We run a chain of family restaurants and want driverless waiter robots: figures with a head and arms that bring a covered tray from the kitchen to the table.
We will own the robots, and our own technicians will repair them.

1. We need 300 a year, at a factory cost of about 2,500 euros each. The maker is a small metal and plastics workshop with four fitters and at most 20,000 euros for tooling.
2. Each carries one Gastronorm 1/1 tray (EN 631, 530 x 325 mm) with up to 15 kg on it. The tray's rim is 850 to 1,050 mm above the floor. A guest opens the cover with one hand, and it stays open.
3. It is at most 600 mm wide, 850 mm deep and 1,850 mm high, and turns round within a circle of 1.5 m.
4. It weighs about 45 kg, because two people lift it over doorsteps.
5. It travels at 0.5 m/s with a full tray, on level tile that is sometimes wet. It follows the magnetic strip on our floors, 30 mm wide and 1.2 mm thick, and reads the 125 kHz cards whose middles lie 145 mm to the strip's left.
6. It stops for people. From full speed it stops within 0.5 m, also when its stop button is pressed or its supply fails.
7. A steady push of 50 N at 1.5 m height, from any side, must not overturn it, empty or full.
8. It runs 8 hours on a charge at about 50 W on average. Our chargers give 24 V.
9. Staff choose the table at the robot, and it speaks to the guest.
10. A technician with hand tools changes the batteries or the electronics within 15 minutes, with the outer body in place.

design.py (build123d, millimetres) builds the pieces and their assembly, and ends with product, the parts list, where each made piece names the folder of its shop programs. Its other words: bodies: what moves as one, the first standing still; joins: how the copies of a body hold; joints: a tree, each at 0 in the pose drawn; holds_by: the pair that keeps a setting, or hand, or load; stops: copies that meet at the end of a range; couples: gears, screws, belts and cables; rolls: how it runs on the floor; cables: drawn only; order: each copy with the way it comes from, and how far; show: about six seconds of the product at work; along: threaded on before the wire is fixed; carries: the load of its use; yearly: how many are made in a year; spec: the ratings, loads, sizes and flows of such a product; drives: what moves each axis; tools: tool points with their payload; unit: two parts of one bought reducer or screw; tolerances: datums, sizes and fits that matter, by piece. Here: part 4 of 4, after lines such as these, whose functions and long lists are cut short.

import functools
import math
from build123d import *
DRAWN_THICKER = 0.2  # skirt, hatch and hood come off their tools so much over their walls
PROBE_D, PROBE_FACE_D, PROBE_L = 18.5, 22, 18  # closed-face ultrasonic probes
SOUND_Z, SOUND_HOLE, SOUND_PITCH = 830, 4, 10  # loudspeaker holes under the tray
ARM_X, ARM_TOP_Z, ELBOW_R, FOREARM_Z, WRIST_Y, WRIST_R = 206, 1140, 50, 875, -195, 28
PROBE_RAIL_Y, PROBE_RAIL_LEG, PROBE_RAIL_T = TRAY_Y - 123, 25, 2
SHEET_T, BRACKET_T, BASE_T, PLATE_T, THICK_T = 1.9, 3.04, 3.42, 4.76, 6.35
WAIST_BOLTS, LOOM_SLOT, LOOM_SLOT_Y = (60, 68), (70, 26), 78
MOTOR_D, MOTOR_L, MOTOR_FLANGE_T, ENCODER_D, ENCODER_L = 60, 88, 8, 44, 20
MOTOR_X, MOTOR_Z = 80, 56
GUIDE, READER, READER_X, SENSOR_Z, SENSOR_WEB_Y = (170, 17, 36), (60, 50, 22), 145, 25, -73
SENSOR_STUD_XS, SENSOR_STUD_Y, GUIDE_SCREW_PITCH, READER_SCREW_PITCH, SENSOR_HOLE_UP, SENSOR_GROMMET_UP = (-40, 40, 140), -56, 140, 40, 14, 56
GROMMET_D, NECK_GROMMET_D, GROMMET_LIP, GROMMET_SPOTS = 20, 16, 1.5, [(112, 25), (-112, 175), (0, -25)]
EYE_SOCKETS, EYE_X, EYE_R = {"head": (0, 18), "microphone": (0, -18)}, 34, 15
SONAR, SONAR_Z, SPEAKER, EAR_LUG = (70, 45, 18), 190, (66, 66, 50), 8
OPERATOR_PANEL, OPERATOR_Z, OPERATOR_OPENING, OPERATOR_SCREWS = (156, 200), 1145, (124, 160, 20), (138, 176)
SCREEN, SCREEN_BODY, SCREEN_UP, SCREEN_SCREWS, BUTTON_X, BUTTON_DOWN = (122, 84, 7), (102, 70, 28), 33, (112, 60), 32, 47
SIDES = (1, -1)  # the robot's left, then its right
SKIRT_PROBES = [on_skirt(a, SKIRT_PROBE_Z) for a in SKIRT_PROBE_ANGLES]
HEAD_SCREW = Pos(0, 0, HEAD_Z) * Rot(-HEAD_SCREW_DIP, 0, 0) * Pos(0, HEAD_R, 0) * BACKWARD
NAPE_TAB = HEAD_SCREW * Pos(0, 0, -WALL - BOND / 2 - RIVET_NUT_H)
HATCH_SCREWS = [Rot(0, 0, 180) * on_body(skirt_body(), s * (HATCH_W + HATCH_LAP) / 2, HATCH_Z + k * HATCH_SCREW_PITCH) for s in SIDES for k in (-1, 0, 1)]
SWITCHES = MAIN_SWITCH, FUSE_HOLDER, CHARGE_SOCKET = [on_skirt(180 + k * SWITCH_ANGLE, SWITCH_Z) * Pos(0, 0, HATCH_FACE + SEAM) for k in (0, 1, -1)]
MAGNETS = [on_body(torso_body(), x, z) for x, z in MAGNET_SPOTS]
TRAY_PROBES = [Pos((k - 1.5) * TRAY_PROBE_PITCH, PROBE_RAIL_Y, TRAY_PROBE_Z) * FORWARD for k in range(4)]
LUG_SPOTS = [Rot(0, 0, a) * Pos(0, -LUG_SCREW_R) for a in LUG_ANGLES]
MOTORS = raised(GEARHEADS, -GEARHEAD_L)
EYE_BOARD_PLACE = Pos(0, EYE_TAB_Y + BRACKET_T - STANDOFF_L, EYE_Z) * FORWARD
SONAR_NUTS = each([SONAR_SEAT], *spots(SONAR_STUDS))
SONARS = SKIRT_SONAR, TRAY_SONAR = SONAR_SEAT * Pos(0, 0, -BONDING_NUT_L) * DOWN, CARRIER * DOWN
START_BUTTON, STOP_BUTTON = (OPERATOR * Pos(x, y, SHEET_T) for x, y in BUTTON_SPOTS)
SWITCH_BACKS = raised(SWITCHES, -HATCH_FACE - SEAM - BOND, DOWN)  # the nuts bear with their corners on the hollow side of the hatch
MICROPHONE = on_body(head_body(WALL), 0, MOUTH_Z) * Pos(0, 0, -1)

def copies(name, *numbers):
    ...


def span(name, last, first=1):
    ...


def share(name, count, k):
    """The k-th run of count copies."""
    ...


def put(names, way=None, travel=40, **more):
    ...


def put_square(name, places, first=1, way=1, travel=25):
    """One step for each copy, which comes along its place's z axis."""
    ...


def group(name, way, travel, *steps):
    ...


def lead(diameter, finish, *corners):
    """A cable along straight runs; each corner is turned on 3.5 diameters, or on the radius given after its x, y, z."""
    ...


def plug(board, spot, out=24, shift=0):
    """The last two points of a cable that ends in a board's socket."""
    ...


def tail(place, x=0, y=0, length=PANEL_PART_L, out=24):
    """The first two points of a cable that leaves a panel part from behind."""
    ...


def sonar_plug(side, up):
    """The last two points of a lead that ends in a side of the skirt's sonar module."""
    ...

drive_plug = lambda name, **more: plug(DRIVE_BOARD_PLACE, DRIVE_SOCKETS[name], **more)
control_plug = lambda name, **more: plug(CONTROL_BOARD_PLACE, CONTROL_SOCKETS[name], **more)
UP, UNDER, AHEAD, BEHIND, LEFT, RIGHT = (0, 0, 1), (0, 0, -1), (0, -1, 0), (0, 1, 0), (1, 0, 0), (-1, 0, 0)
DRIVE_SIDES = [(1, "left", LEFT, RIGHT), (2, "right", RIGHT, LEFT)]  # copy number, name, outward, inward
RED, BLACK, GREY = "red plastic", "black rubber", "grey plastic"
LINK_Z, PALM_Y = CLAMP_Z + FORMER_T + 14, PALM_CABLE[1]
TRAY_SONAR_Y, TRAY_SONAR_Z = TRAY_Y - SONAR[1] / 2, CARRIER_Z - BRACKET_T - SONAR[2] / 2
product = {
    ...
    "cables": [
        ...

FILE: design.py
        *(lead(5, BLACK, (MOTORS[k] * Pos(0, 26, -MOTOR_L + 1)).position, (x + math.copysign(3, x), y, MOTOR_Z + 26), (x + math.copysign(3, x), y, 335),
               *bend, *drive_plug(f"{side} motor", out=34))
          for k, side, (x, y), bend in ((0, "left", GROMMET_SPOTS[1], [(-116, 110, 380)]), (1, "right", GROMMET_SPOTS[0], [(104, 84, 400)]))),
        *(lead(3, GREY, (MOTORS[k] * Pos(0, 0, -MOTOR_L - ENCODER_L)).position, (x - math.copysign(2, x), y - 5, MOTOR_Z), (x - math.copysign(2, x), y - 5, 400),
               *bend, *control_plug(f"{side} encoder", out=34))
          for k, side, (x, y), bend in ((0, "left", GROMMET_SPOTS[1], []), (1, "right", GROMMET_SPOTS[0], [(100, 78, 455)]))),
        # floor sensors, skirt sonar and loudspeaker
        lead(4, GREY, (0, SENSOR_WEB_Y - 12, SENSOR_Z + GUIDE[2]), (0, SENSOR_WEB_Y - 12, SENSOR_Z + SENSOR_GROMMET_UP, 12), (0, GROMMET_SPOTS[2][1], SENSOR_Z + SENSOR_GROMMET_UP),
             (0, GROMMET_SPOTS[2][1], 440), (98, -12, 470), (98, 70, 501), *control_plug("guide")),
        lead(3, GREY, (130, SENSOR_WEB_Y + SHEET_T + READER[1], 38), (130, 2, 38), (112, 31.5, 64), (112, 31.5, 200), (126, 34, 260), (126, 22, 360), (126, 22, 470), (106, 74, 519), *control_plug("reader", out=28)),
        *(lead(3, BLACK, *tail(SKIRT_PROBES[1 + s], length=PROBE_L - DRAWN_THICKER, out=20), *sonar_plug(s, 15)) for s in SIDES),
        lead(3, BLACK, *tail(SKIRT_PROBES[1], length=PROBE_L - DRAWN_THICKER, out=36), *((SKIRT_SONAR * Pos(15, 0, SONAR[2] + out)).position for out in (24, 0))),
        lead(3, GREY, *sonar_plug(1, -15)[::-1], (120, -200, 205), (205, -100, 290), (220, 20, 400), (165, 130, 520), *control_plug("skirt sonar", out=70)),
        lead(3, BLACK, (-20, -90, SOUND_Z - SPEAKER[1] / 2), (-20, -90, 730), (-40, -10, 650), (-100, -10, 600), (-100, 70, 530), *control_plug("speaker")),
        # through the waist to the operator panel and the head
        lead(4, GREY, (0, 102, OPERATOR_Z + SCREEN_UP - SCREEN_BODY[1] / 2), (0, 102, 1070), (-6, LOOM_SLOT_Y, 990), (-6, LOOM_SLOT_Y, 640), *control_plug("screen", out=30)),
        lead(3, GREY, *tail(START_BUTTON), (-20, LOOM_SLOT_Y, 990), (-20, LOOM_SLOT_Y, 640), *control_plug("start", out=30)),
        lead(6, RED, *tail(STOP_BUTTON, out=30), (10, LOOM_SLOT_Y, 990), (10, LOOM_SLOT_Y, 760), (6, 108, 640), *drive_plug("stop", out=60)),
        lead(4, GREY, *plug(EYE_BOARD_PLACE, EYE_SOCKETS["head"])[::-1], (0, -98, 1566), (0, 0, 1566), (0, 0, 780), (18, 70, 640), *control_plug("head")),
        *(lead(1.5, colour, *tail(MICROPHONE, x, length=5, out=14), (x, -92, 1466), *plug(EYE_BOARD_PLACE, EYE_SOCKETS["microphone"], 18, x)) for x, colour in ((-1.25, RED), (1.25, BLACK))),
        # tray sonar, through the left arm; its plug passes palm, bushes and core
        lead(3, GREY, (26, TRAY_SONAR_Y, TRAY_SONAR_Z), (26, PALM_Y - 24, TRAY_SONAR_Z), (ARM_X, PALM_Y - 24, TRAY_SONAR_Z), (ARM_X, PALM_Y, TRAY_SONAR_Z),
             (ARM_X, PALM_Y, FOREARM_Z), (ARM_X, 0, FOREARM_Z, ELBOW_R), (ARM_X, 0, 1248), (ARM_X - 2, 38, 1240), (150, 40, 1200),
             (24, LOOM_SLOT_Y, 1010), (24, LOOM_SLOT_Y, 640), *control_plug("tray sonar", out=30)),
        *(lead(3, BLACK, *tail(probe, length=PROBE_L, out=out), (x, PROBE_RAIL_Y + PROBE_L + out, TRAY_SONAR_Z), (x, TRAY_SONAR_Y, TRAY_SONAR_Z))
          for probe, x, out in zip(TRAY_PROBES, (-18, -7, 4, 15), (44, 16, 16, 44)))],
    "order": [
        put("Base plate-1"),
        put(span("Base grommet", 3) + span("Bracket stud", 3), UP),
        *(step for k, side, out, back in DRIVE_SIDES for step in [
            *group(f"{side} motor unit", UNDER, 110,
                   put(f"Motor bracket-{k}"), put(share("Clinch nut", 2, k), UNDER, 6),
                   put([f"{n}-{k}" for n in ("Gearhead", "Gearhead output", "Motor", "Motor rotor", "Encoder")], back), put(share("Gearhead screw", 4, k), out, 70),
                   put(share("Gearhead nut", 4, k), back, 15), put(f"Motor pulley-{k}", out), put(f"Set screw-{k}", UNDER)),
            put(share("Slot washer", 2, k), UP), put(share("Tension screw", 2, k), UP)]),
        *group("lower frame", UP, 40, put("Waist plate-1"), put(span("Weld nut", 4), UNDER), put(span("Front post", 2), UNDER), put(span("Rear post", 2), UNDER),
               put("Post tie-1", AHEAD), put("Strut-1", LEFT), put("Strut-2", RIGHT), put(span("Rail", 2), UNDER), put("Axle beam-1", BEHIND), put(span("Strut", 4, 3) + ["Rear outrigger-1"], BEHIND),
               put("Post tie-2", UNDER), put("Outrigger-1", LEFT), put("Outrigger-2", RIGHT)),
        put(["Waist grommet-1", "Loom grommet-1"], UP), put(span("Rivet nut", 4), BEHIND, 15), put(span("Rivet nut", 6, 5), AHEAD, 15),
        put(span("Rail bolt", 4), UP), put(span("Rail nut", 4), UNDER, 13),
        # the battery tray will cover the screws of the rear wheel unit
        *group("rear wheel unit", UNDER, 110, put("Rear outrigger block-1"), put(["Rear wheel sleeve-1", "Rear wheel-1"], RIGHT), put("Side wheel screw-3", RIGHT)),
        put(span("Outrigger screw", 6, 5), UP),
        put("Battery tray-1", UP), put(span("Clamp rod", 2), UP), put(span("Rod nut", 2), UP, 210), put(span("Clamp nut", 2), UNDER, 15),
        *(step for k, side, out, back in DRIVE_SIDES for step in [
            {"group": f"{side} hub", "steps": [put(f"Wheel hub-{k}"), put(f"Tyre-{k}", in_place="poured")]},  # it is pressed and cured in a mould
            *group(f"{side} wheel unit", UNDER, 60,
                   put(f"Bearing block-{k}"), put(share("Block dowel", 2, k), UP),
                   put([f"Bearing outer ring-{2 * k - 1}", f"Bearing inner ring-{2 * k - 1}"], out), put([f"Axle spacer-{2 * k}", f"Ring spacer-{k}"], out),
                   put([f"Bearing outer ring-{2 * k}", f"Bearing inner ring-{2 * k}"], out), put(f"Bearing retainer-{k}", out), put(share("Retainer screw", 4, k), out),
                   put(f"Axle-{k}", out, 80), put(f"Axle spacer-{2 * k - 1}", back), put(share("Key", 2, k), UP, 10), put(f"Axle pulley-{k}", back), put(f"@{side} hub", out),
                   put(f"End washer-{2 * k - 1}", back), put(f"Axle screw-{2 * k - 1}", back), put(f"End washer-{2 * k}", out), put(f"Axle screw-{2 * k}", out)),
            put(share("Block screw", 4, k), UP), put(f"Toothed belt-{k}", in_place="wound")]),  # the endless belt is slipped over the pulleys with the motor unit loose
        *group("floor sensors", UNDER, 90, put("Sensor bracket-1"), put(["Sheet grommet-1", "Guide sensor-1"], AHEAD), put(span("Sensor screw", 2), BEHIND),
               put("Card reader-1", BEHIND), put(span("Sensor screw", 4, 3), AHEAD)),
        put(span("Bracket nut", 3), UNDER, 12),
        put(["Nose fork-1", "Nose wheel-1"], UNDER, 110), put(span("Nose screw", 4), UNDER, 110), put(span("Nose nut", 4), UP),
        *(step for k, side, _, _ in DRIVE_SIDES for step in [
            *group(f"{side} castor", UNDER, 110, put(f"Castor block-{k}"), put([f"Castor {n}-{k}" for n in ("plate", "fork", "wheel")], UNDER), put(share("Castor screw", 4, k), UNDER, 110)),
            put(share("Castor block screw", 2, k), UP)]),
        *(step for k, side, out, _ in DRIVE_SIDES for step in [
            *group(f"{side} side wheel unit", UNDER, 110, put(f"Outrigger block-{k}"), put(share("Outrigger dowel", 2, k), UP),
                   put([f"Side wheel sleeve-{k}", f"Side wheel-{k}"], out), put(f"Side wheel screw-{k}", out)),
            put(share("Outrigger screw", 2, k), UP)]),
        put(span("Battery", 2), UP), *group("battery clamp", UP, 40, put("Battery clamp-1"), put("Link fuse-1", UP), put(span("Fuse screw", 2), UP)),
        put(span("Clamp washer", 2), UP), put(span("Clamp nut", 4, 3), UP), put(span("Terminal screw", 4), UP), put(span("Terminal boot", 4), UP),
        *group("electrics", BEHIND, 250, put("Board panel-1"), put(span("Standoff", 8), AHEAD), put(["Drive board-1", "Control board-1"], BEHIND), put(span("Board screw", 8), BEHIND)),
        put(span("Post bolt", 4), BEHIND),
        *group("loudspeaker", AHEAD, 40, put("Speaker plate-1"), put(span("Box stud", 4, 3), BEHIND), put("Loudspeaker-1", AHEAD), put(span("Box nut", 4, 3), AHEAD)),
        put(span("Post bolt", 6, 5), AHEAD),
        *(step for k in range(1, 7) for step in [{"group": f"lug {k}", "steps": [put(f"Skirt lug-{k}"), put(f"Lug insert-{k}", UNDER)]}]),
        *group("skirt", UP, 950, put("Skirt back-1"), *put_square("Bonding nut", HATCH_SCREWS, way=-1), put(span("Skirt strip", 2), AHEAD), put("Skirt front-1", AHEAD),
               *(put(f"@lug {k}", p.y_axis.direction, 30) for k, p in enumerate(LUG_SPOTS, 1)), *put_square("Bonding nut", SONAR_NUTS, 11, -1),
               *put_square("Ultrasonic probe", SKIRT_PROBES), *put_square("Sonar module", [SKIRT_SONAR]), *put_square("Sonar screw", [SKIRT_SONAR] * 2)),
        put(span("Lug screw", 6), UNDER, 15),
        *group("hatch", BEHIND, 80, put("Hatch-1"),
               *(step for name, place in zip(("Main switch", "Fuse holder", "Charge socket"), SWITCHES) for step in put_square(name, [place], travel=40)),
               *put_square("Switch nut", SWITCH_BACKS[:1], travel=40), *put_square("Socket nut", SWITCH_BACKS[1:], travel=40)),
        *put_square("Cover screw", HATCH_SCREWS),
        # the upper body is built, bonded and painted on the bench, and bolted on as one
        {"group": "spine", "steps": [put("Spine foot-1"), put("Spine-1", UP), put("Collar plate-1", UP), put("Neck tube-1", UP), put("Neck flange-1", UP),
                                     *(put(f"{n}-{k}", out) for n in ("Shoulder bar", "Shoulder plate") for k, _, out, _ in DRIVE_SIDES)]},
        *({"group": f"{side} arm", "steps": [
            put(f"Arm core-{k}"), put(f"Arm flange-{k}", back), put(share("Buffer post", 2, k), back), put(share("Arm former", 2, k), BEHIND, 50), put(f"Upper arm-{k}", UP, 320),
            *([put("Core bush-1", UP), put("Core bush-2", AHEAD)] if side == "left" else []),
            put(f"Wrist former-{k}", UP, 50), put(f"Forearm shell left-{k}", LEFT), put(f"Forearm shell right-{k}", RIGHT),
            put(f"Hand back {side}-1", UNDER), put(f"Palm {side}-1", UP)]} for k, side, _, back in DRIVE_SIDES),
        {"group": "collar", "steps": [put("Collar-1"), put("Collar lip-1", UP)]},
        {"group": "torso back", "steps": [put("Torso back-1"), put(span("Bonding nut", 10, 7) + span("Side strip", 2) + span("Shoulder strip", 2), AHEAD)]},

        {"group": "torso front", "steps": [put("Torso front-1"), *put_square("Magnet keeper", MAGNETS, way=-1)]},
        *group("upper body", UP, 60, put("@spine"), put("Waist former-1", AHEAD, 160), put(span("Former washer", 4), UP), put(span("Former screw", 4), UP),
               *(step for k, side, out, back in DRIVE_SIDES for step in [put(f"@{side} arm", out, 60), put(share("Shoulder bolt", 3, k), back, 20)]),
               put("@collar", UP, 170), put(span("Collar screw", 3), UP), put("@torso back", BEHIND, 150), put("@torso front", AHEAD, 150),
               put("Belt half-1", AHEAD, 130), put("Belt half-2", BEHIND, 130), put("Sleeve-1", LEFT, 110), put("Sleeve-2", RIGHT, 110)),
        put(span("Spine bolt", 4), UP, 500),
        *group("operator panel", BEHIND, 60, put("Operator panel-1"), put("Touch screen-1", BEHIND), put(span("Screen screw", 4), AHEAD),
               put(["Start button-1", "Stop button-1"], BEHIND), put(span("Switch nut", 3, 2), AHEAD)),
        put(span("Cover screw", 10, 7), BEHIND),
        *group("chest cover", AHEAD, 70, put("Chest cover-1"), *put_square("Cover magnet", MAGNETS, way=-1)),
        put("Neck cover-1", UP, 170),
        *group("head bracket", UP, 40, put("Head bracket-1"), put("Neck grommet-1", UP), *put_square("Rivet nut", [NAPE_TAB], 7),
               put(span("Standoff", 12, 9), BEHIND, 15), put("Eye board-1", AHEAD), put(span("Board screw", 12, 9), AHEAD),
               put("Ear cap-1", LEFT), put(span("Ear screw", 2), RIGHT, 15), put("Ear cap-2", RIGHT), put(span("Ear screw", 4, 3), LEFT, 15),
               put("Ear grille-1", LEFT), put("Ear grille-2", RIGHT)),
        put(span("Neck screw", 3), UP),
        *group("face", AHEAD, 140, put("Head front-1"), put("Visor-1", BEHIND, 130), *put_square("Microphone", [MICROPHONE], way=-1)),
        put("Head back-1", path=[[0, 36, 0], [0, 100, 80]]), *put_square("Head screw", [HEAD_SCREW]), put("Scarf-1", in_place="tied"),
        put(span("Tray bearer", 2), UP), put(span("Bearer screw", 4), UNDER, 60), put(span("Bearer nut", 4), UP),
        *group("carrier", UP, 40, put("Tray carrier-1"), put(span("Buffer stud", 4) + span("Box stud", 2) + span("Probe rail stud", 3), UP), put(span("Tray buffer", 4), UNDER),
               put(["Sonar module-2", "Probe rail-1"], UNDER), put(span("Box nut", 2) + span("Probe rail nut", 3), UNDER), put(span("Ultrasonic probe", 7, 4), AHEAD), put("Tray mat-1", UP)),
        put(span("Buffer screw", 4), UNDER), put("Tray-1", UP),
        {"group": "lid", "steps": [put("Lid-1"), put("Lid handle-1", AHEAD), put("Lid rib-1", UP)]},
        *group("hood", UP, 30, put("Hood frame-1"), put(span("Lid bumper", 4), UP), put("Hood-1", UP),
               put(copies("Pivot washer", 2, 3), LEFT, 10), put(copies("Pivot washer", 1, 4), RIGHT, 10), put("@lid", UP, 170),
               *(step for k, _, out, back in DRIVE_SIDES for step in [put(f"Pivot knob-{k}", out), put(f"Pivot screw-{k}", path=[[30 * back[0], 0, 0], [30 * back[0], 0, -50]])]))],
    "show": [{"light": True, "seconds": 0.4}, {"move": {"roll": 700}, "seconds": 2}, {"move": {"lid": 90}, "seconds": 1}, {"move": {"lid": 0}, "seconds": 1},
             {"move": {"left castor swivel": 180, "right castor swivel": 180}, "seconds": 0.5}, {"move": {"roll": 0}, "seconds": 2}],
}
